**Hand-over note: visit to a fire-cover rental firm**

The firm hires out temporary fire protection to plants in shutdown, tank farms and recycling yards. It wants a motorized stationary water monitor: bolted to a riser, aimed from a distance, with a nozzle that goes from straight jet to wide fog. Hire crews knock units about, run them to the end of their travel and forget to drain them. The depot wants to repair them itself, and a worn seal must show before it ruins anything.

- Volume: 200 a year.
- Water: 40 L/s with 1.0 MPa at the inlet, fresh water only. Pumps can reach 1.6 MPa. Pressure test at 2.4 MPa, with a gauge on the unit.
- Throw at least 50 m; fog at least 90° wide.
- Aim: at least 300° round, and from 25° below level to 60° above, at 15°/s or faster with 1.0 MPa on.
- It must hold its aim when power fails, and one person must then be able to aim it by hand.
- Inlet: DN100 PN16 flange to EN 1092-1, all eight bolts usable.
- Each unit comes with a dry stand, on which the depot keeps, checks and shows it. The depot's floor pattern is M16 on a 160 mm circle.
- Nothing may swing outside a radius of 750 mm from the riser's axis.
- At most 80 kg with the stand, the limit of their lifting trolley.
- Supply: their own cabinet, 24 V DC, 185 W continuous, 15 A at most, with six command lines in one 10 mm cable.
- Outdoors, wet, IP66. It must drain when parked, because of frost.

They will pay about €7,500 each, so our works cost should stay under €3,800.

We are a medium-sized valve and fire-fittings maker with machining, sheet metal, welding and paint in house. Around us are foundries for most metals, forges, moulders for plastics and rubber, gear cutters, pipe shops and electronics assemblers.

# The design

## What 40 L/s does to the unit

At 0.8 MPa water leaves at √(2 × 800,000 / 1,000) = 40 m/s, so recoil is 40 kg/s × 40 m/s = 1.6 kN. It rises with pressure, to 3.2 kN at 1.6 MPa. I design for 3.3 kN, and for 2.4 MPa in the waterway.

A 78 mm bore carries 40 L/s at 8.4 m/s, a velocity head of 35 kPa. I allow the pipework 0.1 MPa, about three such heads, which leaves 0.9 MPa at the nozzle.

## Choices that set the layout

| Question | Taken | Weighed | Why it loses |
|---|---|---|---|
| Waterway | one bore of 78 mm, 74 mm in the elbow | two branches of 55 mm, same area | a second elevation swivel, with its bearings and seals, against the cost aim |
| Holding the aim | worm gear | planetary gear | it runs back, so each axis needs a brake and a hand release |
| Jet to fog | sliding sleeve | moving baffle | the water pushes it with at least 0.9 MPa × π/4 × (76² − 20²) = 3.8 kN |
| Pipe | bent, heavy wall | welded 4 mm elbows | about 3.5 kg lighter, but several more welds to make, polish and test |

## One jet line through both axes

The pipe rises from the pan swivel, runs to the side and falls through a half circle, sloped at 45°, to the elevation swivel. An elbow brings the water back in front of the riser. The jet line crosses both axes, so recoil puts no torque on either drive. From its level top the loop falls all the way to the elevation axis, so a lowered nozzle drains it; the riser's side drains back through the inlet. A nozzle left raised would keep about 2.6 L in the loop's low end, the swivel and the elbow, so an automatic drain valve for 2.5 MPa sits in the underside of that low end. Water pressure shuts it, and its spring opens it below 0.02 MPa. It hangs no lower than the swivel beside it.

The elevation axis stands 2 × 107 × cos 45° = 151 mm ahead of the pan axis. The 750 mm circle leaves about 0.6 m for elbow and nozzle; they take 476 mm with the sleeve forward.

## Swivels that take the overhang

The price of a single waterway is the overhang. The jet line is 127 mm from the elevation swivel's nearer bearing, and the bearings are 72 mm apart, so that bearing takes 3.3 × 199 / 72 = 9.1 kN. At 1.6 MPa the water also pushes the swivel apart with 1.6 × π/4 × 89.55² = 10.1 kN. Bearings of 90 × 125 × 18 mm, rated 31 kN, turn at only 3 rpm. For so light a series, catalogues advise a thrust of at most a quarter of the static rating, about 7.8 kN: that covers 1.0 MPa, but not 1.6 MPa, nor the 15.1 kN of the 2.4 MPa test. The bearing at each cover must become one that takes such thrust, for instance an angular contact bearing; its size and price have to be worked out. The thrust goes through circlip and bearing stack into a screwed cover.

Two O-rings hold the water, each squeezed 12%. Between them a 2 mm weep hole shows a leak before it reaches the gears. One housing casting and one wheel serve both axes, for cost.

## Worm drives against weight and seals

A 24 V motor with a 9:1 gearhead gives 2.3 N m at 200 rpm. A single-start worm drives a wheel of 67 teeth.

| Axis | Needs | Gets |
|---|---|---|
| Elevation | about 55 N m at 1.0 MPa, an estimate to be tested | 2.3 × 67 × 0.42 = 65 N m; 130 N m at the current limit |
| Pan | less: the same seals, no weight to lift | the same |
| Sleeve | about 750 N, an estimate to be tested | 1,000 N; 1,200 N peak |

Speed is 200 / 67 × 6 = 18°/s. At 65 N m the teeth carry 65 / 0.067 = 0.97 kN, which one of the worm's 5 kN bearings takes as thrust; at the current limit it is briefly double. The bearings' life under this thrust is to be tested. The lead angle is 3.9°; an efficiency of 0.42 implies a friction angle of about 5°, so the worm holds without a brake.

By hand, 55 / (67 × 0.42) = 2 N m at the worm is 68 N at the middle of a handwheel's rim, 29.5 mm from its axis, plus the drag of gearhead and motor. The motor's circuit is open at rest, so it doesn't brake the hand. But the handwheel spins with its motor, at 200 rpm, and could catch a hand: it needs a clutch or a guard, which isn't in the model yet.

## Ends of travel that crews can run into

Inductive switches cut the motors 5° before the hard stops. A handwheel can still reach those, so hardened dogs on the wheel meet a 6 mm hardened pin. If a switch fails, 130 N m at a radius of 65.5 mm is 2.0 kN. With a lever of 5.4 mm that bends the pin at about 505 MPa, which a hardened pin bears as a steady load. The blow as rotor and moving mass are stopped comes on top, and has still to be worked out for pin and dogs.

## A ring gap, and a sleeve that shapes it

Water leaves through a 3.3 mm ring gap round a 104 mm baffle: 1,110 mm² × 40 m/s × about 0.92 = 41 L/s at 0.8 MPa. A 100° cone guides the sheet. With the sleeve forward, its bore turns the sheet into a jet; 30 mm further back it lets the sheet go. Four vanes upstream straighten the flow for throw.

Turning the sheet pushes the sleeve back by at most 1.84 kN × (1 − cos 50°) = 0.66 kN at 0.9 MPa, less as the water slows. The sleeve seals on the seat's rim, so no pressure gets behind it. Nearly all of the nozzle is aluminium, a third of steel's weight, for the trolley's limit and the elevation drive.

## Making 200 a year

| Pieces | Material | Process, and what it asks |
|---|---|---|
| Swivel housings, handwheels | 304 | investment cast, then machined where parts fit |
| Loop, outlet elbow | 304 pipe, 5.5 and 7.5 mm wall | bent long, then cut and milled round for the flange sockets, and drilled for the bosses |
| Flanges, spigots, covers, bosses of gauge and drain valve, baffle rod, couplings | 304 | turned |
| Worms, limit dogs | 420 | machined and hardened; worm journals ground |
| Worm wheels, worm plugs | phosphor bronze | turned; wheels hobbed |
| Nozzle collar, barrel, seat, sleeve, baffle, support | 6061-T6, anodised | turned; windows and flats milled |
| Switch boxes | 6061-T6, anodised | milled |
| Brackets, guards | 304 sheet | laser cut, bent where needed |
| Stand | S235, painted | cut, turned, welded |
| Flange gasket, switch gaskets | EPDM, solid and closed-cell foam | cut from sheet |
| Control board | FR4 | etched and soldered |

The bends are tight, 1.2 pipe diameters in the loop and 1.0 in the elbow. The heavy walls are there to bend without wrinkles; pressure alone needs far less, since 2.4 × 78 / (2 × 5.5) = 17 MPa.

Bought: gear motors, actuator, bearings, seals, switches, gauge, drain valve, junction box, glands, connector, clips and fasteners.

## Power and cables

The motors draw 3.3 + 3.3 + 1 A, or 182 W. At their current limits all three take 14.2 A. There is no slip ring: a 630 mm bight of field cable goes round the inlet, where the farther stop needs about 500 mm. Its connector hangs beside the flange, midway between two bolts. Only the actuator's cable crosses the elevation joint, with a slack loop.

## Building it, and opening it in the depot

Each swivel is stacked on its spigot: cover, bearing, wheel, bearing, circlip. The housing is lowered over the stack and the cover screwed in. Then the worm is wound into mesh, and plug, handwheel, coupling and motor follow. Loop, elevation swivel, elbow and nozzle bolt on in that order, the flanges clocked by dowels. The gauge goes in before the nozzle, and two of the nozzle's screws also hold the gauge's guard. The junction box's guard goes on last, with two screws and nuts, and comes off before the lid. With its cable unplugged and drawn from the junction box, a gear motor comes off with four screws, the nozzle with eight; on the pan motor the cable clip's nut comes off first.

## Check against the brief

The model that follows doesn't yet have the stronger swivel bearings, the lower-geared actuator, a clutch or guard for the handwheels, or a guard for the drain valve. All four hold up its release.

- **Flow:** 41 L/s calculated at 0.8 MPa at the nozzle; to be tested.
- **Throw 50 m:** to be tested.
- **Fog 90°:** the cone gives 100°; to be tested with water.
- **Aim:** met, 340° round and −30° to +70° by motor.
- **Speed:** 18°/s calculated; to be tested at 1.0 MPa.
- **Holding and hand aiming:** to be tested, holding under vibration too.
- **1.6 MPa supply and 2.4 MPa test:** not met with the swivel bearings as drawn; to be tested with stronger ones. The gauge reads to 2.5 MPa and stays on.
- **Inlet and floor pattern:** met, with eight 18 mm holes on a 180 mm circle and four on 160 mm. The connector's strip stays 22 mm from the nearest bolts' centres. All eight bolts take washer and spanner.
- **Swing:** met, at most about 635 mm, with the nozzle 10° off level and the sleeve forward.
- **Mass:** to be weighed; the first estimate was 62 kg, and the parts as drawn add up to about 73 kg, and stronger bearings and the missing guards come on top.
- **Supply:** 182 W and 14.2 A calculated, without the small draw of board and switches; both are close to their limits and to be tested, once that draw has been added up. Six command lines in one 10 mm cable: met, the connector has six poles for them and two for the supply.
- **IP66:** bought electrical units are rated for it; our switch boxes, and the junction box with the holes we drill in it, are to be tested.
- **Worn seals, depot repair:** a leak past a swivel's first ring shows at its weep hole, ahead of the gears; both to be tested.
- **Draining:** to be tested, with the nozzle left raised too. The 2.6 L then stands at most 0.15 m above the drain valve, and leaves its 4 mm passage at 0.6 × 12.6 mm² × 0.86 m/s = 6.5 mL/s on average, so in about 7 minutes. About 2.5 mm of water stays in the low end, and a little behind the nozzle's steps.
- **Cost:** not costed; a costing against the €3,800 is due before we commit to a price. The shared swivel, the single bent waterway and limit switches instead of encoders serve it.

Trade-offs I accept: no preset aiming, no endless pan, and no hand control of the spray pattern. One miss I don't accept, and it stays open: the sleeve isn't promised to move forward above 1.0 MPa. At 1.6 MPa it needs about 750 × 1.6 = 1,200 N, all of the actuator's peak. A slower one, geared lower, must replace it, sized with a margin once the sleeve's force has been measured. Crews would knock the plastic junction box and the gauge, and a gauge broken off lets out a jet of water, so each has a guard of 4 mm steel sheet, 2.4 kg for the box and 0.3 kg for the gauge. At the upper stop the gauge's guard still clears the riser's pipe by 24 mm. The guards are open at the glands, below the box and behind the gauge; what knocks they stand is to be tested. The drain valve has no guard: it hangs in the open under the loop, and broken off it would let out a jet too. It must get a guard as well, and what knocks it stands is also to be tested. The stand is for dry use only.

design.py (build123d, millimetres) builds the pieces and their assembly, and ends with product, the parts list, where each made piece names the folder of its shop programs. Its other words: bodies: what moves as one, the first standing still; joins: how the copies of a body hold; joints: a tree, each at 0 in the pose drawn; stops: copies that meet at the end of a range; couples: gears, screws, belts and cables; cables: drawn only; order: each copy with the way it comes from, and how far; show: about six seconds of the product at work; stands: false if it is held, hung or bolted down; mounted: what a wall, door or bench holds; yearly: how many are made in a year; spec: the ratings, loads, sizes and flows of such a product; drives: what moves each axis; tools: tool points with their payload; tolerances: datums, sizes and fits that matter, by piece. Part 1 of 4:

FILE: design.py
"""Motorized fixed fire water monitor, 40 L/s, on its stand."""

import math

from build123d import *


# ---------------------------------------------------------------- threads and seals
PITCH = {3: 0.5, 4: 0.7, 5: 0.8, 6: 1, 16: 2}
CLEAR = {4: 4.5, 5: 5.5, 6: 6.6, 16: 18}
EDGE = 0.5  # broken edges and lead-ins
CORD, GROOVE_W = 3.55, 4.8  # ISO 3601 O-rings and their grooves
WATER_RING, DUST_RING, BARREL_RING, SLEEVE_RING = 82.5, 92.5, 103, 136  # bores of the rings
SHAFT_RING, SHAFT_CORD, SHAFT_GROOVE_W = 14, 1.8, 2.4
THIN_CORD, THIN_GROOVE_W, THIN_GROOVE_DEPTH = 2, 2.8, 1.5  # the static rings that close the gear rooms
WATERWAY, SEAL_BORE, SEAL_LAND = 78, 88, 87.85  # spigots and flanges have the bore of the loop
SWIVEL_RING, SWIVEL_CORD, SWIVEL_GROOVE_D = 89, 3.5, 95.7  # they lie in the housing and run on the spigot's plain land, squeezed only 12%
SWIVEL_BORE, SWIVEL_LAND, DUST_BORE = 90, 89.55, 98.8  # the land has twice the room that recoil takes up
LEAD_IN = 2  # length of the 20 degree cones that the rings pass
PILOT_L, PILOT_GROOVE = 11, 5  # the sealing pilot of each pipe flange
DOWEL_D, DOWEL_L, DOWEL_OUT, DOWEL_PLAY = 4, 10, 4, 0.1  # ISO 2338: one clocks each pipe flange, in the welding jig too

# ---------------------------------------------------------------- stand and inlet
STAND_H, FOOT_T, STAND_TOP_T, STAND_SOCKET = 217, 14, 16, 5  # the top is 2 mm thicker than the foot, for a full diameter of thread
STAND_TUBE_D, STAND_TUBE_WALL = 83, 3.5
FOOT_D, FOOT_PCD, FOOT_TURN = 200, 160, 14  # DN80 flange pattern, four holes
STAND_TOP_D = 210
WELD_GAP = 0.6  # on the diameter of a tube's socket
BEAD_W, BEAD_H = 4, 3  # the weld beads of stand and inlet are turned on their plates, as lips that the torch runs in
GASKET_D, GASKET_T, GASKET_GAP = 163, 3, 2.5  # it lies inside the bolts, and they squeeze it to the gap
INLET_BORE = 92
INLET_D, INLET_T, INLET_PCD, INLET_HOLES = 220, 20, 180, 8  # EN 1092-1 DN100 PN16
RAISED_D, RAISED_H, INLET_SOCKET = 158, 2, 10
INLET_TURN = 215  # where the long bolt stands
INLET_TOP = STAND_H + GASKET_GAP + INLET_T

# ---------------------------------------------------------------- waterway
TUBE_D, TUBE_SOCKET = 89, 3
TUBE_END_D, TUBE_END_PLAY, TUBE_END_GAP = 86, 0.3, 0.5  # each end is cut round and square after bending, and seats on its shoulder
LOOP_WALL, OUTLET_WALL = 5.5, 7.5  # seamless pipe, thick enough to take the tight bends without wrinkles
LOOP_R, LOOP_SLOPE, LOOP_TOP, LOOP_SIDE = 107, 45, 587, 262
PAN_Z, TILT_Y = 360, -164  # the worms' planes
TILT_X = 2 * LOOP_R * math.cos(math.radians(LOOP_SLOPE))
TILT_Z = LOOP_TOP - 2 * LOOP_R * math.sin(math.radians(LOOP_SLOPE))
ELEVATION, LOWEST, HIGHEST = 41, -35, 75  # the hard stops; the motor runs from -30 to 70
OUTLET_R = 89
FLANGE_D, FLANGE_PCD, FLANGE_SCREWS, FLANGE_PHASE = 135, 120, 8, 22.5
LOOP_FLANGE_T, OUTLET_FLANGE_T = 16, 9
NOZZLE_FLANGE_D, NOZZLE_FLANGE_T, NOZZLE_PCD = 122, 12, 108
GAUGE_S, BOSS_D, BOSS_H = 120, 19, 20
BOSS_BEAD_D = 23  # its weld bead is turned on it
BOSS_PILOT, BOSS_PILOT_L, BOSS_BORE = 14, 6, 5
DRAIN_TURN, DRAIN_FLAT, DRAIN_VALVE_H = 12, 0.3, 15  # the drain valve has the gauge's boss, on a spot face under the loop's low end, 12 degrees round the bend
GAUGE_THREAD, GAUGE_PITCH, GAUGE_THREAD_L = 13.16, 1.337, 14  # ISO 7 Rp1/4; the gauge's taper thread seals in it with PTFE tape, and is drawn parallel

# ---------------------------------------------------------------- swivel: z = 0 at the worm, +z toward the loop
HOUSING_MOUTH, BELT_TOP, SHOULDER_Z, NECK_TOP, HOUSING_TOP = -48, 28, 55, 67, 80
BELT_D, BODY_D, NECK_D = 160, 151, 114
SKIRT_D, SKIRT_Z = 158, -32  # the step round the belt, on the cover's side
COVER_FACE, COVER_PLAY, END_FLOAT = -55, 0.04, 0.1  # the cover seats on the housing, and leaves the bearings free
COVER_PILOT, COVER_THREAD, COVER_PITCH = 146, 144, 2  # set with anti-seize paste
COVER_GROOVE_D, COVER_GROOVE_Z, COVER_THREAD_Z, COVER_END = 141, -40, -33, -22
COVER_PIN_D, COVER_PIN_PCD, COVER_PIN_L = 5, 143, 4  # for a face spanner
GEAR_ROOM_D, GEAR_ROOM_Z, SHIM_ROOM_D, CLIP_ROOM_D, CLIP_ROOM_TOP = 141.8, -19, 112, 108, 49.5
LOCK_Z = (COVER_GROOVE_Z + COVER_THREAD_Z) / 2
BEARING_BORE, BEARING_D, BEARING_W = 90, 125, 18  # 61918
BEARING_BALL, BEARING_BALLS = 10, 24
OUTER_BEARING_Z, INNER_BEARING_Z = -46, 26
SPIGOT_D, SPIGOT_STEP, SPIGOT_END = 98, 49.5, 68
SLIP_D = 89.97  # only the outer bearing is pressed on; the wheel slides, and so does the inner bearing, on removable retaining compound
SPIGOT_FLANGE_T, SPIGOT_FLANGE_Z = 10, -66
WEEP_Z, WEEP_LAND, DUST_Z = 59, 5.2, -50.5  # the land between the two water seals
SEAL_Z = [WEEP_Z + side * (WEEP_LAND + GROOVE_W) / 2 for side in (-1, 1)]
WEEP_D, WEEP_TURN = 2, 225  # in the middle of that land, underneath on the elevation swivel: a leak shows, and misses the gears
WEEP_RELIEF_D, WEEP_RELIEF_W = 91.5, 3  # this groove leads a leak to the hole, and keeps the hole's edge off the spigot; no ring crosses it
CLIP_GROOVE_D, CLIP_GROOVE_W, CLIP_T = 86.5, 3.15, 3  # DIN 471 90 x 3
SHIM_T, SPIGOT_SHIM_D, WORM_SHIM_BORE = 1, 110, 25  # DIN 988, picked from 0.5 to 1.5 thick to leave each circlip under 0.1 of play
BEARING_TOP = INNER_BEARING_Z + BEARING_W
CLIP_Z = BEARING_TOP + SHIM_T
WHEEL_KEY, WHEEL_KEY_L, WHEEL_KEY_Z, WHEEL_KEY_DEPTH = 6, 28, -4, 3.5  # DIN 6885 A
WHEEL_KEYWAY_TO = BEARING_BORE / 2 + 2.8

# ---------------------------------------------------------------- worm gear
MODULE, TEETH, PRESSURE_ANGLE, BACKLASH = 2, 67, 20, 0.1
CENTRES, WORM_D = 82, 29.7
HELIX = 3.9  # under 5 degrees: it holds without a brake
WORM_LEAD = round(math.pi * MODULE / math.cos(math.radians(HELIX)), 3)
WHEEL_D = MODULE * TEETH / math.cos(math.radians(HELIX))
WHEEL_W, WHEEL_OD, WHEEL_HUB_D, WHEEL_BAND_D, WHEEL_BAND_TOP = 13.5, 140, 101, 114, 25
HOB_D = 40  # sunk in radially, it leaves a throat that wraps the worm: 430 MPa at 65 N m, on a worm of 48 HRC
THROAT_D = WHEEL_D + 2 * MODULE
TILT_WHEEL_TURN = 17 * 360 / TEETH
WORM_L, WORM_SHANK_D, WORM_JOURNAL_D, WORM_END_D = 38, 21, 17, 12
WORM_BEARING_D, WORM_BEARING_W = 35, 10  # 6003
WORM_SHOULDERS, WORM_STEPS, WORM_ENDS = (-36, 28), (-69, 38), (-89, 51)  # handwheel side, motor side
WORM_KEY, WORM_KEY_L, WORM_KEY_Y, WORM_KEY_DEPTH = 4, 10, 44.5, 2.5  # DIN 6885 A
WORM_FLAT, WORM_FLAT_W = 5, 8
COUPLING_D, COUPLING_L, COUPLING_KEYWAY_TO = 22, 41, 7.8
PLUG_Y, PLUG_GROOVE_D, PLUG_GROOVE_W = -59, 32, 6.1
PLUG_ENDS, PLUG_SEAL_Z = (-5, 9), 5.8  # from its set screw

# ---------------------------------------------------------------- limit dogs and stop pin
STOP_D, STOP_L, STOP_TIP, STOP_Z = 6, 24, 63, 13  # ISO 8734, pressed in through the switch pad
STOP_HOLE = 5.97  # reamed undersize, so that the pin stays tight under its knocks
STOP_ANGLE = 5  # between a dog and the pin when they touch; the switch has cut the motor 5 degrees before, and still sees the dog
PAN_END = 180 - STOP_ANGLE
DOG_Z = (10.5, 16.5, 24.5)  # the nose that meets the pin, and above it the 8 x 8 target of the switches
DOG_SEAT, DOG_BASE, DOG_TOP = 50.5, 59.5, 68  # from the swivel's axis
DOG_W, DOG_PLAY, DOG_R, TARGET_W = 28, 0.15, 3, 8
DOG_SCREW_Y, DOG_SCREW_GRIP, DOG_SCREW_ROOM = 9, 4.5, 7.5

# ---------------------------------------------------------------- worm tube, motor plate and switch pad
WORM_TUBE_D, WORM_TUBE_END, PLATE_Y, PLATE_T = 50, -65, 84, 8
BORE_CLIP_D, BORE_CLIP_T, BORE_CLIP_GROOVE_W = 37, 1.5, 1.6  # DIN 472 35 x 1.5
NIPPLE_BOSS_D, NIPPLE_BOSS_H, PLATE_BEAD = 16, 27, 4
PAD_Y, PAD_W, PAD_Z = -86, 50, (-12, 32)
SENSORS = ((-8, 20.5), (8, 20.5))  # x and z: one on each side of the stop pin, for the dog that comes from that side
SENSOR_D, SENSOR_PITCH, SENSOR_L, SENSOR_FACE = 8, 1, 30, 68.5  # set to 1 mm from the dog
SWITCH_BOX_H, SWITCH_BOX_WALL, SWITCH_CABLE_H = 28, 3, 19
SWITCH_ROOM_W, SWITCH_ROOM_Z, SWITCH_ROOM_R = 31, 4.5, 4.5
SWITCH_SCREW_X, SWITCH_SCREW_Z, SWITCH_SCREW_GRIP, SWITCH_SCREW_ROOM, SWITCH_TAP_L = 16, -5.5, 12, 9, 10
FOAM_T, REBATE, REBATE_Z = 2, 1.3, 1  # the box seats on metal and squeezes its gasket by 35%
BUSH_HOLE, BUSH_L, BUSH_SQUEEZE = 8, 12, 0.4
HANDWHEEL_D, RIM_D, RIM_Z, HUB_D, HUB_L, SPOKE_W, HUB_SCREW_Z = 70, 11, 31, 22, 20, 10, 6

# ---------------------------------------------------------------- gear motor, 90 mm frame
FRAME, FRAME_R, FRAME_PCD, SHAFT_OFFSET = 90, 6, 104, 18
GEARHEAD_L, MOTOR_FLANGE_T, MOTOR_D, MOTOR_L, CAP_D, CAP_L = 65, 7, 80, 113, 82, 31
GEARHEAD_PILOT_D, GEARHEAD_PILOT_L, MOTOR_SHAFT_L, MOTOR_KEY_L = 34.95, 4, 32, 20
CAP_Z = GEARHEAD_L + MOTOR_FLANGE_T + MOTOR_L
BRUSH_D, BRUSH_Z, TIE_R, LEAD_Z, MOTOR_COLLAR_D = 18, 19, 32, 15, 89
LEAD_TURN, LEAD_COVER_L, LEAD_COVER_W, LEAD_COVER_H, LEAD_SCREW_X = -45, 27, 18, 2.5, 9.5  # the cover on the end cap, where the lead leaves
GROMMET_D, GROMMET_H = 10, 3

# ---------------------------------------------------------------- nozzle: z along the jet, from the elevation axis
COLLAR_REAR, COLLAR_STEP, HEX_Z, COLLAR_FRONT = 178, 206, 268, 284
COLLAR_REAR_D, COLLAR_BAND_D, COLLAR_BAND_Z, COLLAR_D, HEX_AF, HEX_D = 123, 125, 198, 120, 124, 138
COLLAR_FLAT, COLLAR_FLAT_Z = 58, (210, 266)
COLLAR_TAP_L, BRACKET_TAP_L = 11, 8.5
BARREL_D, BARREL_REAR, BARREL_FRONT = 109, 246, 413
BARREL_THREAD, SEAT_THREAD, NOZZLE_PITCH = 104, 96, 2
BARREL_THREAD_END, BARREL_STEP, COLLAR_THREAD_END = 264, 270, 268
BARREL_SEAL_Z, SLEEVE_SEAL_Z = 277, 426  # the sleeve seals on the seat's rim, so the water gives it no thrust
STRIP_W, STRIP_T, STRIP_PLAY, STRIP_GAP = 4, 1.55, 0.1, 3  # split guide rings, whose gaps vent and drain the sleeve
STRIP_GROOVE_W, BARREL_STRIP_Z, SEAT_STRIP_Z = 4.2, 346, 418.5
LEDGE_Z, SUPPORT_Z, SUPPORT_L = 345, 351, 26
SUPPORT_BORE, SUPPORT_HUB_D, VANES, VANE_T, VANE_R = 78, 28, 4, 5, 4.5
SEAT_REAR = SUPPORT_Z + SUPPORT_L
SEAT_GROOVE_Z, SEAT_THREAD_Z = 383, (393, 409)
SEAT_D, SEAT_BACK, SEAT_FRONT, CONE_Z, CONE_D = 141.7, 413.5, 439, 414, 136  # a cone of 100 degrees
SEAT_BORE = 76
SEAT_PIN_D, SEAT_PIN_PCD, SEAT_PIN_L = 6, 124, 6  # for a face spanner
BAFFLE_D, BAFFLE_RIM, BAFFLE_FACE, BAFFLE_BACK, BAFFLE_HUB_D = 104, 430, 436, 417, 28  # a gap of 3.3 mm gives 40 L/s at 0.8 MPa
ROD_D, ROD_THREAD, ROD_PITCH, ROD_REAR, ROD_FRONT = 20, 14, 1.5, 353, 456.5
BAFFLE_WASHER_T, LOCK_WASHER_D, LOCK_WASHER_W, LOCK_WASHER_T = 2.5, 24.1, 4.5, 3
ROD_RELIEF_D, ROD_RELIEF_W, ROD_SEAT_END = 11.7, 4, 431
SLEEVE_STEPS = ((120, 335), (144, 377), (167, 401))  # diameter, and where it begins
MOUTH_Z, MOUTH_D, FLARE_Z = 471, 163, 458
SLEEVE_GUIDE_D, SLEEVE_GUIDE_END, SLEEVE_ROOM_D, SLEEVE_BORE = 109.6, 396, 132, 142.3
JET, FOG, OVERRUN = 5, -25, 4.5  # the actuator's end switches end the sleeve's travel before it meets the seat, at any sum of tolerances
EYE_Z, EYE_D, EYE_SEAT, EYE_TOP, EYE_TAP_L = 388, 17, 71, 92, 11
ACTUATOR_X, ACTUATOR_W, ACTUATOR_H, ACTUATOR_Z = 86, 30, 32, (206, 335)
ACTUATOR_CASE_L, ACTUATOR_MOTOR_Y, ACTUATOR_MOTOR_D, ACTUATOR_MOTOR_END = 24, 45, 26, 303
PUSH_ROD_D, PISTON_D, PISTON_Z, PISTON_L = 12, 15, 318, 6
SHEET_T, SHEET_R = 4, 4
BRACKET_Z, BRACKET_FOOT_Y, BRACKET_OUT, BRACKET_NOSE = (212, 264, 370), 14, 104, (77, 96)
BRACKET_SCREWS_Z, ACTUATOR_SCREWS_Z, ACTUATOR_TAP_L = (219, 238), (264, 282, 329), 7
GAUGE_GUARD_Z, GAUGE_GUARD_TOP, GAUGE_GUARD_FOOT = (88, 148), 109, 42  # its cheeks along the jet, and its roof and foot from the jet line
GAUGE_GUARD_W, GAUGE_GUARD_CHEEK, GAUGE_GUARD_CUT = 60, 21, 95

# ---------------------------------------------------------------- junction box: x along it, y up, z from its back to the lid
BOX_L, BOX_H, BOX_DEPTH, LID_DEPTH, BOX_WALL, BOX_R = 230, 150, 58, 20, 3, 5
BOX_AT = (-84, -15, 527)  # the middle of its back
GLAND_Y, GLAND_Z, GLAND_D, GLAND_H, GLAND_BORE, GLAND_THREAD_L = 38, 28, 25, 30, 17, 9
GLAND_RING_T, GLAND_RING_GAP = 1.2, 1  # the flat ring under each gland's hexagon, free and squeezed
GLAND_SEAL_D, GLAND_SEAL_Z, GLAND_SEAL_PCD, GLAND_CABLES = 21.6, (12, 26), 10.8, 5  # the seals as the dome nuts close them on their cables
LID_SCREW_X, LID_SCREW_Y = 105, 65
BOX_BRACKET_W, BOX_BRACKET_TOP, BOX_BRACKET_CUT = 100, 631, 100  # it rises above the box, to carry the guard
BOX_GUARD_GAP, BOX_GUARD_OVER, BOX_GUARD_SCREW_Z = 5, 35, 622  # the guard reaches out over the glands
BOX_SCREW_Y, BOX_SCREW_Z, BOX_WASHER_T = 32, (492, 558), 1
BOARD_L, BOARD_W, BOARD_T, BOARD_Z, BOARD_X = 100, 134, 1.6, 14, -20
BOARD_HOLE_D, BOARD_HOLE_X, BOARD_HOLE_Y, BOARD_R = 3.2, 45, 62, 3
MOTOR_PLUGS_Y, LIMIT_PLUGS_Y, COMMAND_PLUG_Y, SUPPLY_PLUG_Y = (50, 21, -8), (35.5, 6.5), -26.5, -47  # along the edge that faces the glands
PLUG_PITCH, SUPPLY_PITCH, PLUG_OUT, PLUG_ENTRY = 3.81, 5.08, 9, 4
CABLE_D, FIELD_CABLE_D, LEAD_D = 5, 10, 2.5

# ---------------------------------------------------------------- the field cable's clips and connector
P_CLIP_W, P_CLIP_T, P_CLIP_LINER, P_CLIP_RIM, P_CLIP_BEND, P_CLIP_LEGS = 15, 1, 1.8, 1.2, 1.5, 2.2
CABLE_CLIP_SCREW, CONNECTOR_CLIP_SCREW, WASHER_T = 14.5, 19.5, 1.6  # from what a clip holds to its screw
CONNECTOR_D, CONNECTOR_L = 20, 56
# A strip lies on the inlet flange, midway between two holes. The connector hangs under it, beside the rim, and leaves all eight bolts and their spanners free.
CONNECTOR_TURN, CONNECTOR_BRACKET_W, CONNECTOR_BRACKET_ENDS = -67.5, 24, (75, 148)
CONNECTOR_BRACKET_SCREWS, CONNECTOR_SCREW_R, CONNECTOR_TAP_L = (84, 100), 122, 10  # from the pan axis: two screws into the flange, and the clip's

UP, DOWN = (Align.CENTER, Align.CENTER, Align.MIN), (Align.CENTER, Align.CENTER, Align.MAX)


def sin(degrees):
    return math.sin(math.radians(degrees))


def cos(degrees):
    return math.cos(math.radians(degrees))


def tan(degrees):
    return math.tan(math.radians(degrees))


LEAD_OUT = 2 * LEAD_IN * tan(20)  # what a lead-in adds to a diameter
OUTLET_PHASE = ELEVATION - (90 - LOOP_SLOPE) + FLANGE_PHASE  # the outlet's bolt circle, seen from its housing
SPIGOT_PHASE = (OUTLET_PHASE - TILT_WHEEL_TURN) % (360 / FLANGE_SCREWS)
MOTOR_HOLE = FRAME_PCD / 2 * cos(45)


def circle_of(pcd, count, phase=0):
    return [(pcd / 2 * cos(phase + k * 360 / count), pcd / 2 * sin(phase + k * 360 / count)) for k in range(count)]


def half_section(*corners):
    """Half of a round piece, on the XZ plane. A corner is (diameter, z) or (diameter, z, chamfer)."""
    points = [Vector(c[0] / 2, c[1]) for c in corners]
    outline = []
    for k, (corner, point) in enumerate(zip(corners, points)):
        sides = (points[k - 1], points[(k + 1) % len(points)])
        outline += [point + (side - point).normalized() * corner[2] for side in sides] if len(corner) > 2 else [point]
    return Plane.XZ * Face(Wire.make_polygon(outline))


def groove(root, outside, middle, width=GROOVE_W):
    return half_section((root, middle - width / 2), (outside + 1, middle - width / 2), (outside + 1, middle + width / 2), (root, middle + width / 2))


def inner_groove(root, middle, width=GROOVE_W):
    return half_section((0, middle - width / 2), (root, middle - width / 2), (root, middle + width / 2), (0, middle + width / 2))


def blind_hole(d, depth):
    """A drilled hole from z = 0 down, with the drill's point."""
    with BuildPart() as hole:
        revolve(half_section((0, 1), (d, 1), (d, -depth), (0, -depth - d / 2 / tan(59))), Axis.Z)
    return hole.part


def tap_drill(d, pitch=None):
    return round(d - (pitch or PITCH[d]), 1)


def tapped_hole(d, depth, pitch=None):
    """A blind thread from z = 0 down, with its tap drill two pitches deeper."""
    pitch = pitch or PITCH[d]
    with BuildPart() as hole:
        add(blind_hole(tap_drill(d, pitch), depth + 2 * pitch))
        Cylinder(d / 2, depth, align=DOWN)
    return hole.part


def dowel_seat():
    return blind_hole(DOWEL_D, DOWEL_L - DOWEL_OUT + 1)


# ================================================================ stand and inlet
def bead(socket, face):
    """The corners of a weld's bead round a socket, from the plate's face inward."""
    return (socket + 2 * BEAD_W, face), (socket + 2, face + BEAD_H), (socket, face + BEAD_H)


def stand_plate(d, thick, pcd, hole):
    bore, socket = STAND_TUBE_D - 2 * STAND_TUBE_WALL, STAND_TUBE_D + WELD_GAP
    with BuildPart() as plate:
        revolve(half_section((bore, 0, EDGE), (d, 0, 1), (d, thick, 1), *bead(socket, thick),
                             (socket, thick - STAND_SOCKET), (bore, thick - STAND_SOCKET)), Axis.Z)
        with PolarLocations(pcd / 2, 4):
            Cylinder(hole / 2, thick, align=UP, mode=Mode.SUBTRACT)
    return plate.part


def make_stand_foot():
    return stand_plate(FOOT_D, FOOT_T, FOOT_PCD, CLEAR[16])


def make_stand_top():
    return stand_plate(STAND_TOP_D, STAND_TOP_T, INLET_PCD, 16)


STAND_TUBE_L = STAND_H - FOOT_T - STAND_TOP_T + 2 * STAND_SOCKET


def make_stand_tube():
    with BuildPart() as tube:
        with BuildSketch():
            Circle(STAND_TUBE_D / 2)
            Circle(STAND_TUBE_D / 2 - STAND_TUBE_WALL, mode=Mode.SUBTRACT)
        extrude(amount=STAND_TUBE_L)
    return tube.part


def make_gasket():
    with BuildPart() as gasket:
        with BuildSketch():
            Circle(GASKET_D / 2)
            Circle(INLET_BORE / 2, mode=Mode.SUBTRACT)
        extrude(amount=GASKET_T)
    return gasket.part


def make_inlet_flange():
    socket = SPIGOT_D + WELD_GAP
    with BuildPart() as flange:
        revolve(half_section((INLET_BORE, 0, EDGE), (RAISED_D, 0), (RAISED_D + 2 * RAISED_H, RAISED_H), (INLET_D, RAISED_H, 1), (INLET_D, INLET_T, 1),
                             *bead(socket, INLET_T), (socket, INLET_T - INLET_SOCKET), (INLET_BORE, INLET_T - INLET_SOCKET)), Axis.Z)
        with PolarLocations(INLET_PCD / 2, INLET_HOLES):
            Cylinder(CLEAR[16] / 2, INLET_T, align=UP, mode=Mode.SUBTRACT)
        with Locations(Pos(Z=INLET_T) * Rot(Z=CONNECTOR_TURN)), Locations(*((r, 0) for r in CONNECTOR_BRACKET_SCREWS)):
            add(tapped_hole(6, CONNECTOR_TAP_L), mode=Mode.SUBTRACT)
    return flange.part


def connector_bracket_outline():
    start, end = CONNECTOR_BRACKET_ENDS
    with BuildSketch() as outline, Locations((start, 0)):
        RectangleRounded(end - start, CONNECTOR_BRACKET_W, CONNECTOR_BRACKET_W / 4, align=(Align.MIN, Align.CENTER))
    return outline.sketch


def make_connector_bracket():
    """It lies on z = 0; x runs out from the pan axis."""
    with BuildPart() as bracket:
        extrude(connector_bracket_outline(), SHEET_T)
        with Locations(*((r, 0) for r in (*CONNECTOR_BRACKET_SCREWS, CONNECTOR_SCREW_R))):
            Cylinder(CLEAR[6] / 2, SHEET_T, align=UP, mode=Mode.SUBTRACT)
    return bracket.part


# ================================================================ swivel
def spigot(*foot):
    """The inner sleeve of a swivel: bearing seats, keyway, circlip groove and polished seal land, over the given foot."""
    tight = OUTER_BEARING_Z + BEARING_W
    with BuildPart() as sleeve:
        revolve(half_section(*foot, (SPIGOT_D, OUTER_BEARING_Z, EDGE), (BEARING_BORE, OUTER_BEARING_Z), (BEARING_BORE, tight), (SLIP_D, tight + 1),
                             (SLIP_D, SPIGOT_STEP - 1), (SWIVEL_LAND, SPIGOT_STEP), (SWIVEL_LAND, SPIGOT_END - LEAD_IN), (SWIVEL_LAND - LEAD_OUT, SPIGOT_END),
                             (WATERWAY, SPIGOT_END, 1)), Axis.Z)
        revolve(groove(DUST_RING, SPIGOT_D, DUST_Z), Axis.Z, mode=Mode.SUBTRACT)
        revolve(groove(CLIP_GROOVE_D, BEARING_BORE, CLIP_Z + CLIP_GROOVE_W / 2, CLIP_GROOVE_W), Axis.Z, mode=Mode.SUBTRACT)
        with BuildSketch(Plane.YZ.offset(BEARING_BORE / 2 - WHEEL_KEY_DEPTH)):
            with Locations((0, WHEEL_KEY_Z)):
                SlotOverall(WHEEL_KEY_L, WHEEL_KEY, rotation=90)
        extrude(amount=WHEEL_KEY, mode=Mode.SUBTRACT)
    return sleeve.part


INLET_SPIGOT_FOOT = INLET_TOP - INLET_SOCKET - PAN_Z


def make_inlet_spigot():
    return spigot((WATERWAY, OUTER_BEARING_Z), (INLET_BORE, SPIGOT_FLANGE_Z), (INLET_BORE, INLET_SPIGOT_FOOT, EDGE), (SPIGOT_D, INLET_SPIGOT_FOOT, 1))


SPIGOT_DOWEL = circle_of(FLANGE_PCD, 1, OUTLET_PHASE - FLANGE_PHASE - TILT_WHEEL_TURN)[0]


def make_outlet_spigot():
    face, back, floor = SPIGOT_FLANGE_Z, SPIGOT_FLANGE_Z + SPIGOT_FLANGE_T, SPIGOT_FLANGE_Z + PILOT_L + 1
    with BuildPart() as sleeve:
        add(spigot((WATERWAY, floor), (SEAL_BORE, floor), (SEAL_BORE, face + LEAD_IN), (SEAL_BORE + LEAD_OUT, face),
                   (FLANGE_D, face, EDGE), (FLANGE_D, back, EDGE), (SPIGOT_D, back)))
        with Locations((0, 0, face)), PolarLocations(FLANGE_PCD / 2, FLANGE_SCREWS, SPIGOT_PHASE):
            Cylinder(3, SPIGOT_FLANGE_T, align=UP, mode=Mode.SUBTRACT)
        with Locations(Pos(*SPIGOT_DOWEL, face) * Rot(X=180)):
            add(dowel_seat(), mode=Mode.SUBTRACT)
    return sleeve.part


def along_worm(y):
    """A plane across the worm's axis, its normal toward the motor."""
    return Plane(origin=(CENTRES, y, 0), x_dir=(1, 0, 0), z_dir=(0, 1, 0))


PAD_FACE = Plane(origin=(0, PAD_Y, 0), x_dir=(1, 0, 0), z_dir=(0, -1, 0))  # its y is the swivel's z


def plate_outline():
    with BuildSketch() as outline, Locations((SHAFT_OFFSET, 0)):
        RectangleRounded(FRAME, FRAME, FRAME_R)
    return outline.sketch


def motor_plate(thick):
    """Its back lies on z = 0, with the bead round the worm tube."""
    with BuildPart() as plate:
        revolve(half_section((0, -PLATE_BEAD), (WORM_TUBE_D, -PLATE_BEAD), (WORM_TUBE_D + 2 * PLATE_BEAD, 0), (2 * FRAME, 0), (2 * FRAME, thick), (0, thick)), Axis.Z)
        extrude(plate_outline(), thick, both=True, mode=Mode.INTERSECT)
    return plate.part


def housing_body(stock=0):
    """The housing's cast outside, solid. Stock lies on the faces that are machined."""
    with BuildPart() as body:
        with BuildSketch(Plane.XZ) as outline:
            Polygon((0, HOUSING_MOUTH - stock), (SKIRT_D / 2, HOUSING_MOUTH - stock), (SKIRT_D / 2, SKIRT_Z - 1), (BELT_D / 2, SKIRT_Z),
                    (BELT_D / 2, BELT_TOP), (BODY_D / 2, BELT_TOP), (BODY_D / 2, SHOULDER_Z),
                    (FLANGE_D / 2 + stock, SHOULDER_Z), (FLANGE_D / 2 + stock, HOUSING_TOP + stock), (0, HOUSING_TOP + stock), align=None)
            fillet(outline.vertices().filter_by_position(Axis.Y, BELT_TOP, BELT_TOP), 2)
            fillet(outline.vertices().filter_by_position(Axis.Y, SHOULDER_Z, SHOULDER_Z).sort_by(Axis.X)[-1], 5)
            if stock:
                fillet(outline.vertices().filter_by_position(Axis.Y, SHOULDER_Z, SHOULDER_Z).sort_by(Axis.X)[0], 1)
        revolve(axis=Axis.Z)
        with BuildSketch(along_worm(WORM_TUBE_END - stock)):
            Circle(WORM_TUBE_D / 2)
        extrude(amount=PLATE_Y - PLATE_T - WORM_TUBE_END + stock)
        fillet([e for e in body.edges(Select.NEW) if e.geom_type == GeomType.BSPLINE], 2.5)
        with Locations(along_worm(PLATE_Y - PLATE_T)):
            add(motor_plate(PLATE_T + stock))
        with BuildSketch(Plane.YZ.offset(CENTRES)):
            Circle(NIPPLE_BOSS_D / 2)
        extrude(amount=NIPPLE_BOSS_H)
        fillet(body.edges(Select.NEW), 1)
        with BuildSketch(PAD_FACE.offset(stock)):
            add(switch_outline())
        extrude(amount=-PAD_W / 3 - stock)
        fillet(body.edges(Select.NEW), 0.8)
    return body.part


COVER_SEAL_D, COVER_SEAL_Z = COVER_PILOT - 2 * THIN_GROOVE_DEPTH, HOUSING_MOUTH + 0.6 + THIN_GROOVE_W / 2  # the groove in the cover's pilot
PILOT_SEAL_D = WORM_BEARING_D + 2 * THIN_GROOVE_W  # the rebate for the gearhead's ring
HOUSING_BORE = ((COVER_PILOT + 0.6 * LEAD_OUT, HOUSING_MOUTH), (COVER_PILOT, HOUSING_MOUTH + 0.6 * LEAD_IN),
                (COVER_PILOT, COVER_THREAD_Z - 1), (COVER_THREAD, COVER_THREAD_Z), (COVER_THREAD, GEAR_ROOM_Z), (GEAR_ROOM_D, GEAR_ROOM_Z), (GEAR_ROOM_D, INNER_BEARING_Z),
                (BEARING_D, INNER_BEARING_Z, 1), (BEARING_D, BEARING_TOP), (SHIM_ROOM_D, BEARING_TOP, EDGE), (SHIM_ROOM_D, CLIP_ROOM_TOP, CLIP_T),
                (SWIVEL_BORE, CLIP_ROOM_TOP, EDGE), (SWIVEL_BORE, SPIGOT_END + 1), (SEAL_BORE, SPIGOT_END + 2),
                (SEAL_BORE, HOUSING_TOP - LEAD_IN), (SEAL_BORE + LEAD_OUT, HOUSING_TOP))
WORM_BEARINGS = (WORM_SHOULDERS[0] - WORM_BEARING_W, WORM_SHOULDERS[1])
WORM_STOPS = (WORM_BEARINGS[0] - SHIM_T, WORM_BEARINGS[1] + WORM_BEARING_W)  # a circlip takes the thrust at each
WEEP = Plane(origin=(*circle_of(NECK_D, 1, WEEP_TURN)[0], WEEP_Z), z_dir=(cos(WEEP_TURN), sin(WEEP_TURN), 0))


def worm_bore():
    floor = PLATE_Y - THIN_GROOVE_DEPTH
    with BuildPart() as bore:
        revolve(half_section((0, WORM_TUBE_END), (WORM_BEARING_D + 2 * EDGE, WORM_TUBE_END), (WORM_BEARING_D, WORM_TUBE_END + EDGE), (WORM_BEARING_D, floor, EDGE),
                             (PILOT_SEAL_D, floor), (PILOT_SEAL_D, PLATE_Y), (0, PLATE_Y)), Axis.Z)
        for stop, outward in zip(WORM_STOPS, (DOWN, UP)):
            with Locations((0, 0, stop)):
                Cylinder(BORE_CLIP_D / 2, BORE_CLIP_GROOVE_W, align=outward)
    return bore.part


def make_housing():
    with BuildPart() as housing:
        add(housing_body())
        revolve(half_section((0, HOUSING_MOUTH), *HOUSING_BORE, (0, HOUSING_TOP)), Axis.Z, mode=Mode.SUBTRACT)
        revolve(groove(NECK_D, FLANGE_D, (SHOULDER_Z + NECK_TOP) / 2, NECK_TOP - SHOULDER_Z), Axis.Z, mode=Mode.SUBTRACT)
        # the rim of each machined face is broken: mouth, both sides of the flange, motor plate, end of the worm tube, and switch pad
        for axis, levels in ((Axis.Z, (HOUSING_MOUTH, NECK_TOP, HOUSING_TOP)), (Axis.Y, (PLATE_Y, WORM_TUBE_END, PAD_Y))):
            for level in levels:
                chamfer(housing.faces().filter_by(axis).filter_by_position(axis, level - 0.1, level + 0.1)[0].outer_wire().edges(), EDGE)
        with Locations((0, 0, NECK_TOP)), PolarLocations(FLANGE_PCD / 2, FLANGE_SCREWS, FLANGE_PHASE):
            Cylinder(3, HOUSING_TOP - NECK_TOP, align=UP, mode=Mode.SUBTRACT)
        with Locations((FLANGE_PCD / 2, 0, HOUSING_TOP)):
            add(dowel_seat(), mode=Mode.SUBTRACT)
        # the two water seals, and the weep between them
        for z in SEAL_Z:
            revolve(inner_groove(SWIVEL_GROOVE_D, z), Axis.Z, mode=Mode.SUBTRACT)
        revolve(inner_groove(WEEP_RELIEF_D, WEEP_Z, WEEP_RELIEF_W), Axis.Z, mode=Mode.SUBTRACT)
        with Locations(WEEP):
            Cylinder(WEEP_D / 2, (NECK_D - SWIVEL_BORE) / 2 + 1, align=DOWN, mode=Mode.SUBTRACT)
        # one bore in line takes the worm's bearings, its plug and the gearhead's pilot
        with Locations(along_worm(0)):
            add(worm_bore(), mode=Mode.SUBTRACT)
        with Locations(along_worm(PLATE_Y)):
            with Locations((SHAFT_OFFSET, 0)), PolarLocations(FRAME_PCD / 2, 4, 45):
                Cylinder(3, PLATE_T, align=DOWN, mode=Mode.SUBTRACT)
        # grease nipple and the plug's set screw
        with BuildSketch(Plane.YZ.offset(CENTRES)):
            with Locations((0, 0), (PLUG_Y, 0)):
                Circle(3)
        extrude(amount=NIPPLE_BOSS_H, mode=Mode.SUBTRACT)
        # stop pin, limit switches, their box, and the cover's lock screw
        with Locations(PAD_FACE):
            with Locations((0, STOP_Z)):
                Cylinder(STOP_HOLE / 2, -PAD_Y - SENSOR_FACE, align=DOWN, mode=Mode.SUBTRACT)
            with Locations(*SENSORS):
                Cylinder(SENSOR_D / 2, -PAD_Y - SENSOR_FACE, align=DOWN, mode=Mode.SUBTRACT)
            with Locations((-SWITCH_SCREW_X, SWITCH_SCREW_Z), (SWITCH_SCREW_X, SWITCH_SCREW_Z)):
                add(tapped_hole(5, SWITCH_TAP_L), mode=Mode.SUBTRACT)
            with Locations((0, LOCK_Z)):
                Cylinder(2.5, -PAD_Y - SENSOR_FACE, align=DOWN, mode=Mode.SUBTRACT)
    return housing.part


def make_cover():
    lip, rim, floor = DUST_BORE, HOUSING_MOUTH, OUTER_BEARING_Z - END_FLOAT
    with BuildPart() as cover:
        revolve(half_section((lip + LEAD_OUT * 0.75, COVER_FACE), (SKIRT_D, COVER_FACE, 2), (SKIRT_D, rim, EDGE), (COVER_PILOT - COVER_PLAY, rim),
                             (COVER_PILOT - COVER_PLAY, COVER_GROOVE_Z - 1), (COVER_THREAD, COVER_GROOVE_Z), (COVER_THREAD, COVER_END, 1.5), (BEARING_D, COVER_END, 1), (BEARING_D, floor),
                             (CLIP_ROOM_D, floor), (CLIP_ROOM_D, floor - 0.8), (lip, floor - 0.8), (lip, COVER_FACE + LEAD_IN * 0.75)), Axis.Z)
        revolve(groove(COVER_GROOVE_D, COVER_PILOT, LOCK_Z, COVER_THREAD_Z - COVER_GROOVE_Z), Axis.Z, mode=Mode.SUBTRACT)
        revolve(groove(COVER_SEAL_D, COVER_PILOT, COVER_SEAL_Z, THIN_GROOVE_W), Axis.Z, mode=Mode.SUBTRACT)
        with Locations(Plane.XY.offset(COVER_FACE).reverse()), PolarLocations(COVER_PIN_PCD / 2, 2):
            add(blind_hole(COVER_PIN_D, COVER_PIN_L), mode=Mode.SUBTRACT)
    return cover.part


def throat(z, d=HOB_D):
    """How far the hob's circle of diameter d has drawn back, at z from the wheel's middle."""
    return d / 2 - math.sqrt((d / 2) ** 2 - z ** 2)


def wheel_outline(z):
    """The involute teeth in the wheel's middle, where a gap faces +x, or on one of its sides."""
    pitch, angle = WHEEL_D / 2, math.atan(tan(PRESSURE_ANGLE) / cos(HELIX))
    base, gap_w = pitch * math.cos(angle), math.pi / 2 * MODULE + BACKLASH - 2 * throat(z, HOB_D - 2.5 * MODULE) * tan(PRESSURE_ANGLE)

    def flank(r, gap, side):
        roll = math.acos(base / r)
        half = gap_w / MODULE / TEETH + math.tan(roll) - roll - math.tan(angle) + angle
        turn = 2 * math.pi * gap / TEETH + side * half + z * tan(HELIX) / pitch
        return r * math.cos(turn), r * math.sin(turn), z

    root, tip = pitch - 1.25 * MODULE + throat(z), (WHEEL_OD if z else THROAT_D) / 2
    middle = (root + tip) / 2
    with BuildLine() as tooth:
        ThreePointArc(*(flank(r, 0, -1) for r in (tip, middle, root)))
        Line(flank(root, 0, -1), flank(root, 0, 1))
        ThreePointArc(*(flank(r, 0, 1) for r in (root, middle, tip)))
        Line(flank(tip, 0, 1), flank(tip, 1, -1))
    return Wire([edge.rotate(Axis.Z, k * 360 / TEETH) for k in range(TEETH) for edge in tooth.edges()])


def wheel_rim():
    sections = [wheel_outline(z) for z in (-WHEEL_W / 2, 0, WHEEL_W / 2)]
    with BuildPart() as rim:
        add(Solid.make_loft(sections))
        Cylinder(WHEEL_BAND_D / 2 + 1, WHEEL_W, mode=Mode.SUBTRACT)
    return rim.part


def wheel_blank(rim):
    low, high = OUTER_BEARING_Z + BEARING_W, INNER_BEARING_Z
    return half_section((BEARING_BORE, low, 1), (WHEEL_HUB_D, low, EDGE), (WHEEL_HUB_D, -WHEEL_W / 2), (rim, -WHEEL_W / 2), (rim, WHEEL_W / 2), (WHEEL_BAND_D, WHEEL_W / 2),
                        (WHEEL_BAND_D, WHEEL_BAND_TOP, EDGE), (WHEEL_HUB_D, WHEEL_BAND_TOP), (WHEEL_HUB_D, high, EDGE), (BEARING_BORE, high, 1))


# Where the dogs stand on each wheel. The stop pin is at 270 degrees in the housing; the pan's one dog meets it from either side.
DOG_TURNS = ([270 - STOP_ANGLE - PAN_END],
             [270 - TILT_WHEEL_TURN + side * STOP_ANGLE - (end - ELEVATION) for side, end in ((-1, HIGHEST), (1, LOWEST))])
DOG_SCREWS = [(side * DOG_SCREW_Y, (DOG_Z[0] + DOG_Z[2]) / 2) for side in (-1, 1)]


def dog_seat():
    with BuildSketch() as seat, Locations((DOG_SEAT, 0)):
        RectangleRounded(DOG_W, DOG_W, DOG_R, align=(Align.MIN, Align.CENTER))
    return seat.sketch


def make_wheel():
    """One wheel serves both axes, so it has the seats of all three dogs."""
    rim, seat = wheel_rim(), dog_seat()
    with BuildPart() as wheel:
        revolve(wheel_blank(WHEEL_BAND_D + 4), Axis.Z)
        Box(WHEEL_KEYWAY_TO, WHEEL_KEY, 5 * WHEEL_W, align=(Align.MIN, Align.CENTER, Align.CENTER), mode=Mode.SUBTRACT)
        for turn in DOG_TURNS[0] + DOG_TURNS[1]:
            extrude(Pos(Z=DOG_Z[0]) * Rot(Z=turn) * seat, INNER_BEARING_Z, mode=Mode.SUBTRACT)
            with BuildSketch(Plane.YZ.rotated((0, 0, turn))), Locations(*DOG_SCREWS):
                Circle(2)
            extrude(amount=DOG_SEAT, mode=Mode.SUBTRACT)
        add(rim)
    return wheel.part


def dog_outline(root, top, fillets=DOG_R):
    """Seen along the swivel's axis: the base, and a tooth with these half widths at its root and top."""
    half = [(DOG_SEAT, (DOG_W - DOG_PLAY) / 2), (DOG_BASE, (DOG_W - DOG_PLAY) / 2), (DOG_BASE, root), (DOG_TOP, top)]
    with BuildSketch() as outline:
        Polygon(*((x, -y) for x, y in half), *half[::-1], align=None)
        if fillets:
            fillet([v for v in outline.vertices() if v.X < DOG_BASE - 1 or (v.X < DOG_BASE + 1 and abs(v.Y) < TARGET_W)], fillets)
    return outline.sketch


TARGET = (TARGET_W / 2, TARGET_W / 2)
NOSE = [x * tan(STOP_ANGLE) - STOP_D / 2 / cos(STOP_ANGLE) for x in (DOG_BASE, DOG_TOP)]  # its flanks lie along the pin


def make_dog():
    """In the wheel's frame, on +x."""
    with BuildPart() as dog:
        for z, top, tooth in zip(DOG_Z, DOG_Z[1:], (NOSE, TARGET)):
            extrude(Pos(Z=z) * dog_outline(*tooth), top - z, dir=(0, 0, 1))
        with Locations(Plane.YZ.offset(DOG_TOP)), Locations(*DOG_SCREWS):
            CounterBoreHole(CLEAR[4] / 2, DOG_SCREW_ROOM / 2, DOG_TOP - DOG_SEAT - DOG_SCREW_GRIP)
    return dog.part


WORM_OD, WORM_ROOT = WORM_D + 2 * MODULE, WORM_D - 2.5 * MODULE
WORM_ROOT_W = round(WORM_LEAD / 2 + BACKLASH - 2.5 * MODULE * tan(PRESSURE_ANGLE), 2)


def worm_blank(stock=0):
    """The worm before its thread: z along it, toward the motor. Stock lies on the diameters that are ground."""
    end, journal = WORM_END_D - 0.02 + 2 * stock, WORM_JOURNAL_D + 2 * stock
    return half_section((0, WORM_ENDS[0]), (end, WORM_ENDS[0], EDGE + stock), (end, WORM_STEPS[0]), (journal, WORM_STEPS[0], 1 + stock), (journal, WORM_SHOULDERS[0]),
                        (WORM_SHANK_D, WORM_SHOULDERS[0], EDGE), (WORM_SHANK_D, -WORM_L / 2), (WORM_OD, -WORM_L / 2, 3), (WORM_OD, WORM_L / 2, 3), (WORM_SHANK_D, WORM_L / 2),
                        (WORM_SHANK_D, WORM_SHOULDERS[1], EDGE), (journal, WORM_SHOULDERS[1]), (journal, WORM_STEPS[1], EDGE + stock), (end, WORM_STEPS[1]),
                        (end, WORM_ENDS[1], EDGE + stock), (0, WORM_ENDS[1]))


def make_worm():
    mouth = WORM_ROOT_W / 2 + (WORM_OD + 1 - WORM_ROOT) / 2 * tan(PRESSURE_ANGLE)
    gap = half_section((WORM_ROOT, -WORM_ROOT_W / 2), (WORM_OD + 1, -mouth), (WORM_OD + 1, mouth), (WORM_ROOT, WORM_ROOT_W / 2))
    turn = sweep(gap, Helix(WORM_LEAD, WORM_LEAD, WORM_D / 2), is_frenet=True)
    with BuildPart() as worm:
        revolve(worm_blank(), Axis.Z)
        for k in range(-4, 4):
            with Locations((0, 0, k * WORM_LEAD)):
                add(turn, mode=Mode.SUBTRACT)
        revolve(groove(SHAFT_RING, WORM_JOURNAL_D, PLUG_Y, SHAFT_GROOVE_W), Axis.Z, mode=Mode.SUBTRACT)
        with BuildSketch(Plane.YZ.offset(WORM_END_D / 2 - WORM_KEY_DEPTH)):
            with Locations((0, WORM_KEY_Y)):
                SlotOverall(WORM_KEY_L, WORM_KEY, rotation=90)
        extrude(amount=WORM_KEY, mode=Mode.SUBTRACT)
        with BuildSketch(Plane.YZ.offset(WORM_FLAT)):
            with Locations((0, WORM_STEPS[0] - HUB_SCREW_Z)):
                Rectangle(WORM_END_D, WORM_FLAT_W)
        extrude(amount=WORM_KEY, mode=Mode.SUBTRACT)
    return worm.part


def make_coupling():
    with BuildPart() as coupling:
        revolve(half_section((WORM_END_D, 0, EDGE), (COUPLING_D, 0, EDGE), (COUPLING_D, COUPLING_L, EDGE), (WORM_END_D, COUPLING_L, EDGE)), Axis.Z)
        Box(COUPLING_KEYWAY_TO, WORM_KEY, COUPLING_L, align=(Align.MIN, Align.CENTER, Align.MIN), mode=Mode.SUBTRACT)
    return coupling.part


def make_worm_plug():
    """It closes the worm's bore round the shaft's seal, and carries no thrust. Its set screw is at z = 0."""
    outside, bore, (outer, inner) = WORM_BEARING_D - 0.05, WORM_JOURNAL_D + 0.12, PLUG_ENDS
    with BuildPart() as plug:
        revolve(half_section((bore, outer, EDGE), (outside, outer, EDGE), (outside, inner, EDGE), (bore, inner, EDGE)), Axis.Z)
        revolve(groove(PLUG_GROOVE_D, outside, 0, PLUG_GROOVE_W), Axis.Z, mode=Mode.SUBTRACT)
        revolve(groove(PLUG_GROOVE_D, outside, PLUG_SEAL_Z, THIN_GROOVE_W), Axis.Z, mode=Mode.SUBTRACT)
    return plug.part


def handwheel_body():
    rim = HANDWHEEL_D - RIM_D
    with BuildPart() as wheel:
        revolve(half_section((HUB_D - 2, HUB_L / 2), (rim, RIM_Z - 2), (rim - 8, RIM_Z + 3), (HUB_D - 2, HUB_L - 1)), Axis.Z)
        with BuildSketch():
            with PolarLocations(HANDWHEEL_D / 4, 3, 60):
                Rectangle(HANDWHEEL_D / 2, SPOKE_W)
        extrude(amount=RIM_Z + RIM_D, mode=Mode.INTERSECT)
        Cylinder(HUB_D / 2, HUB_L, align=UP)
        with Locations((0, 0, RIM_Z)):
            Torus(rim / 2, RIM_D / 2)
    return wheel.part


def make_handwheel():
    with BuildPart() as wheel:
        add(handwheel_body())
        Cylinder(WORM_END_D / 2, HUB_L, align=UP, mode=Mode.SUBTRACT)
        Cone(WORM_END_D / 2 + EDGE, WORM_END_D / 2, EDGE, align=UP, mode=Mode.SUBTRACT)
        with BuildSketch(Plane.YZ):
            with Locations((0, HUB_SCREW_Z)):
                Circle(2.5)
        extrude(amount=HUB_D / 2, mode=Mode.SUBTRACT)
    return wheel.part


SWITCH_ROOM = (SWITCH_ROOM_W, PAD_Z[1] - SWITCH_BOX_WALL - SWITCH_ROOM_Z, SWITCH_BOX_H - SWITCH_BOX_WALL)
CABLE_ENTRY = Pos(0, PAD_Z[0], SWITCH_CABLE_H) * Rot(X=90)


def switch_outline():
    with BuildSketch() as outline, Locations((0, sum(PAD_Z) / 2)):
        RectangleRounded(PAD_W, PAD_Z[1] - PAD_Z[0], 2)
    return outline.sketch


def switch_room():
    with BuildSketch() as room, Locations((0, SWITCH_ROOM_Z + SWITCH_ROOM[1] / 2)):
        RectangleRounded(*SWITCH_ROOM[:2], SWITCH_ROOM_R)
    return room.sketch

def make_switch_box():
    """Its open side lies on z = 0; x and y as on the housing's pad."""
    with BuildPart() as box:
        extrude(switch_outline(), SWITCH_BOX_H)
        extrude(switch_room(), SWITCH_ROOM[2], mode=Mode.SUBTRACT)
        with Locations((0, REBATE_Z)):
            Box(PAD_W, PAD_W, REBATE, align=(Align.CENTER, Align.MIN, Align.MIN), mode=Mode.SUBTRACT)
        with Locations((-SWITCH_SCREW_X, SWITCH_SCREW_Z, SWITCH_BOX_H), (SWITCH_SCREW_X, SWITCH_SCREW_Z, SWITCH_BOX_H)):
            CounterBoreHole(CLEAR[5] / 2, SWITCH_SCREW_ROOM / 2, SWITCH_BOX_H - SWITCH_SCREW_GRIP)
        with Locations(CABLE_ENTRY):
            Cylinder(CLEAR[5] / 2, SWITCH_ROOM_Z - PAD_Z[0] + 1, align=DOWN, mode=Mode.SUBTRACT)
            Cylinder(BUSH_HOLE / 2, BUSH_L, align=DOWN, mode=Mode.SUBTRACT)
        # a set screw from below clamps the cable in its rubber bush
        with Locations((0, SWITCH_SCREW_Z)):
            Cylinder(2, SWITCH_CABLE_H, align=UP, mode=Mode.SUBTRACT)
    return box.part


def make_switch_gasket():
    with BuildPart() as gasket:
        extrude(switch_outline() - switch_room(), FOAM_T)
        split(bisect_by=Plane.XZ.offset(-REBATE_Z), keep=Keep.BOTTOM)
    return gasket.part


# ================================================================ pipes
def pipe_flange(d, thick, pcd, screw):
    """Its joint face lies on z = 0, the sealing pilot below it, the tube's socket above."""
    socket, floor = TUBE_END_D + TUBE_END_PLAY, thick - TUBE_SOCKET - TUBE_END_GAP
    with BuildPart() as flange:
        revolve(half_section((WATERWAY, -PILOT_L, EDGE), (SEAL_LAND - LEAD_OUT, -PILOT_L), (SEAL_LAND, LEAD_IN - PILOT_L), (SEAL_LAND, 0), (d, 0, EDGE), (d, thick, 1),
                             (socket, thick, EDGE), (socket, floor), (WATERWAY, floor, EDGE)), Axis.Z)
        revolve(groove(WATER_RING, SEAL_LAND, -PILOT_GROOVE), Axis.Z, mode=Mode.SUBTRACT)
        with PolarLocations(pcd / 2, FLANGE_SCREWS, FLANGE_PHASE):
            Cylinder(CLEAR[screw] / 2, thick, align=UP, mode=Mode.SUBTRACT)
        with Locations(Pos(X=pcd / 2) * Rot(X=180)):
            add(blind_hole(DOWEL_D + DOWEL_PLAY, DOWEL_OUT + 1), mode=Mode.SUBTRACT)
    return flange.part


def make_loop_flange():
    return pipe_flange(FLANGE_D, LOOP_FLANGE_T, FLANGE_PCD, 6)


def make_outlet_flange():
    return pipe_flange(FLANGE_D, OUTLET_FLANGE_T, FLANGE_PCD, 6)


def make_nozzle_flange():
    return pipe_flange(NOZZLE_FLANGE_D, NOZZLE_FLANGE_T, NOZZLE_PCD, 5)


LOOP_START = PAN_Z + HOUSING_TOP + LOOP_FLANGE_T - TUBE_SOCKET
LOOP_RISE = LOOP_TOP - LOOP_R - LOOP_START
LOOP_RUN = LOOP_SIDE - LOOP_R
LOOP_TAIL = LOOP_SIDE + TILT_Y - HOUSING_TOP - LOOP_FLANGE_T + TUBE_SOCKET


def tube_end():
    """What is cut from a tube's end, which lies on z = 0 and faces up."""
    with BuildPart() as waste:
        revolve(groove(TUBE_END_D, TUBE_D, -TUBE_SOCKET / 2, TUBE_SOCKET), Axis.Z)
    return waste.part


LOOP_END = (TILT_X, LOOP_TAIL - LOOP_SIDE, TILT_Z - LOOP_START)


def make_loop():
    """Up from the pan swivel, over to the side, and down and forward through a half circle."""
    top = Vector(0, -LOOP_SIDE, LOOP_RISE + LOOP_R)
    down = Vector(cos(LOOP_SLOPE), 0, -sin(LOOP_SLOPE)) * LOOP_R
    with BuildPart() as loop:
        with BuildLine():
            Line((0, 0, 0), (0, 0, LOOP_RISE))
            TangentArc((0, 0, LOOP_RISE), (0, -LOOP_R, top.Z), tangent=(0, 0, 1))
            Line((0, -LOOP_R, top.Z), top)
            ThreePointArc(top, top + down + (0, -LOOP_R, 0), top + down * 2)
            Line(top + down * 2, top + down * 2 + (0, LOOP_TAIL, 0))
        with BuildSketch():
            Circle(TUBE_D / 2)
            Circle(TUBE_D / 2 - LOOP_WALL, mode=Mode.SUBTRACT)
        sweep()
        with Locations(Rot(X=180), Pos(LOOP_END) * Rot(X=-90)):
            add(tube_end(), mode=Mode.SUBTRACT)
        # the drain valve's boss: its hole and its spot face
        with Locations(Pos(Z=-LOOP_START) * DRAIN_BOSS):
            Cylinder(BOSS_PILOT / 2, 2 * BOSS_PILOT_L, align=DOWN, mode=Mode.SUBTRACT)
            Cylinder(BOSS_BEAD_D / 2 + 1, BOSS_PILOT_L, align=UP, mode=Mode.SUBTRACT)
    return loop.part


OUTLET_START = -TILT_Y + SPIGOT_FLANGE_Z - OUTLET_FLANGE_T + TUBE_SOCKET
OUTLET_END = COLLAR_REAR - NOZZLE_FLANGE_T + TUBE_SOCKET


def make_outlet_elbow():
    """In the nozzle's frame: it comes along +x from the elevation swivel and leaves along +z."""
    with BuildPart() as elbow:
        with BuildLine():
            Line((-OUTLET_START, 0, 0), (-OUTLET_R, 0, 0))
            TangentArc((-OUTLET_R, 0, 0), (0, 0, OUTLET_R), tangent=(1, 0, 0))
            Line((0, 0, OUTLET_R), (0, 0, OUTLET_END))
        with BuildSketch(Plane.YZ.offset(-OUTLET_START)):
            Circle(TUBE_D / 2)
            Circle(TUBE_D / 2 - OUTLET_WALL, mode=Mode.SUBTRACT)
        sweep()
        with Locations(Pos(X=-OUTLET_START) * Rot(Y=-90), Pos(Z=OUTLET_END)):
            add(tube_end(), mode=Mode.SUBTRACT)
        with BuildSketch(Plane.XZ):
            with Locations((0, GAUGE_S)):
                Circle(BOSS_PILOT / 2)
        extrude(amount=-TUBE_D, mode=Mode.SUBTRACT)
    return elbow.part


def make_gauge_boss():
    with BuildPart() as boss:
        revolve(half_section((BOSS_BORE, -BOSS_PILOT_L), (BOSS_PILOT - 0.2, -BOSS_PILOT_L, EDGE), (BOSS_PILOT - 0.2, 0), (BOSS_BEAD_D, 0), (BOSS_BEAD_D, 1),
                             (BOSS_D, BEAD_H), (BOSS_D, BOSS_H, 1), (BOSS_BORE, BOSS_H)), Axis.Z)
        with Locations((0, 0, BOSS_H)):
            add(tapped_hole(GAUGE_THREAD, GAUGE_THREAD_L, GAUGE_PITCH), mode=Mode.SUBTRACT)
    return boss.part


# ================================================================ nozzle
def collar_blank():
    mouth = BARREL_D + 0.1
    return half_section((SEAL_BORE + LEAD_OUT, COLLAR_REAR), (COLLAR_REAR_D, COLLAR_REAR, EDGE), (COLLAR_REAR_D, COLLAR_BAND_Z),
                        (COLLAR_BAND_D, COLLAR_BAND_Z, EDGE), (COLLAR_BAND_D, COLLAR_STEP, EDGE), (COLLAR_D, COLLAR_STEP), (COLLAR_D, HEX_Z),
                        (HEX_D, HEX_Z, EDGE), (HEX_D, COLLAR_FRONT, EDGE), (mouth + LEAD_OUT, COLLAR_FRONT), (mouth, COLLAR_FRONT - LEAD_IN), (mouth, COLLAR_THREAD_END + 1),
                        (BARREL_THREAD, COLLAR_THREAD_END - 1.5), (BARREL_THREAD, BARREL_REAR), (SEAL_BORE, BARREL_REAR, EDGE), (SEAL_BORE, COLLAR_REAR + LEAD_IN))
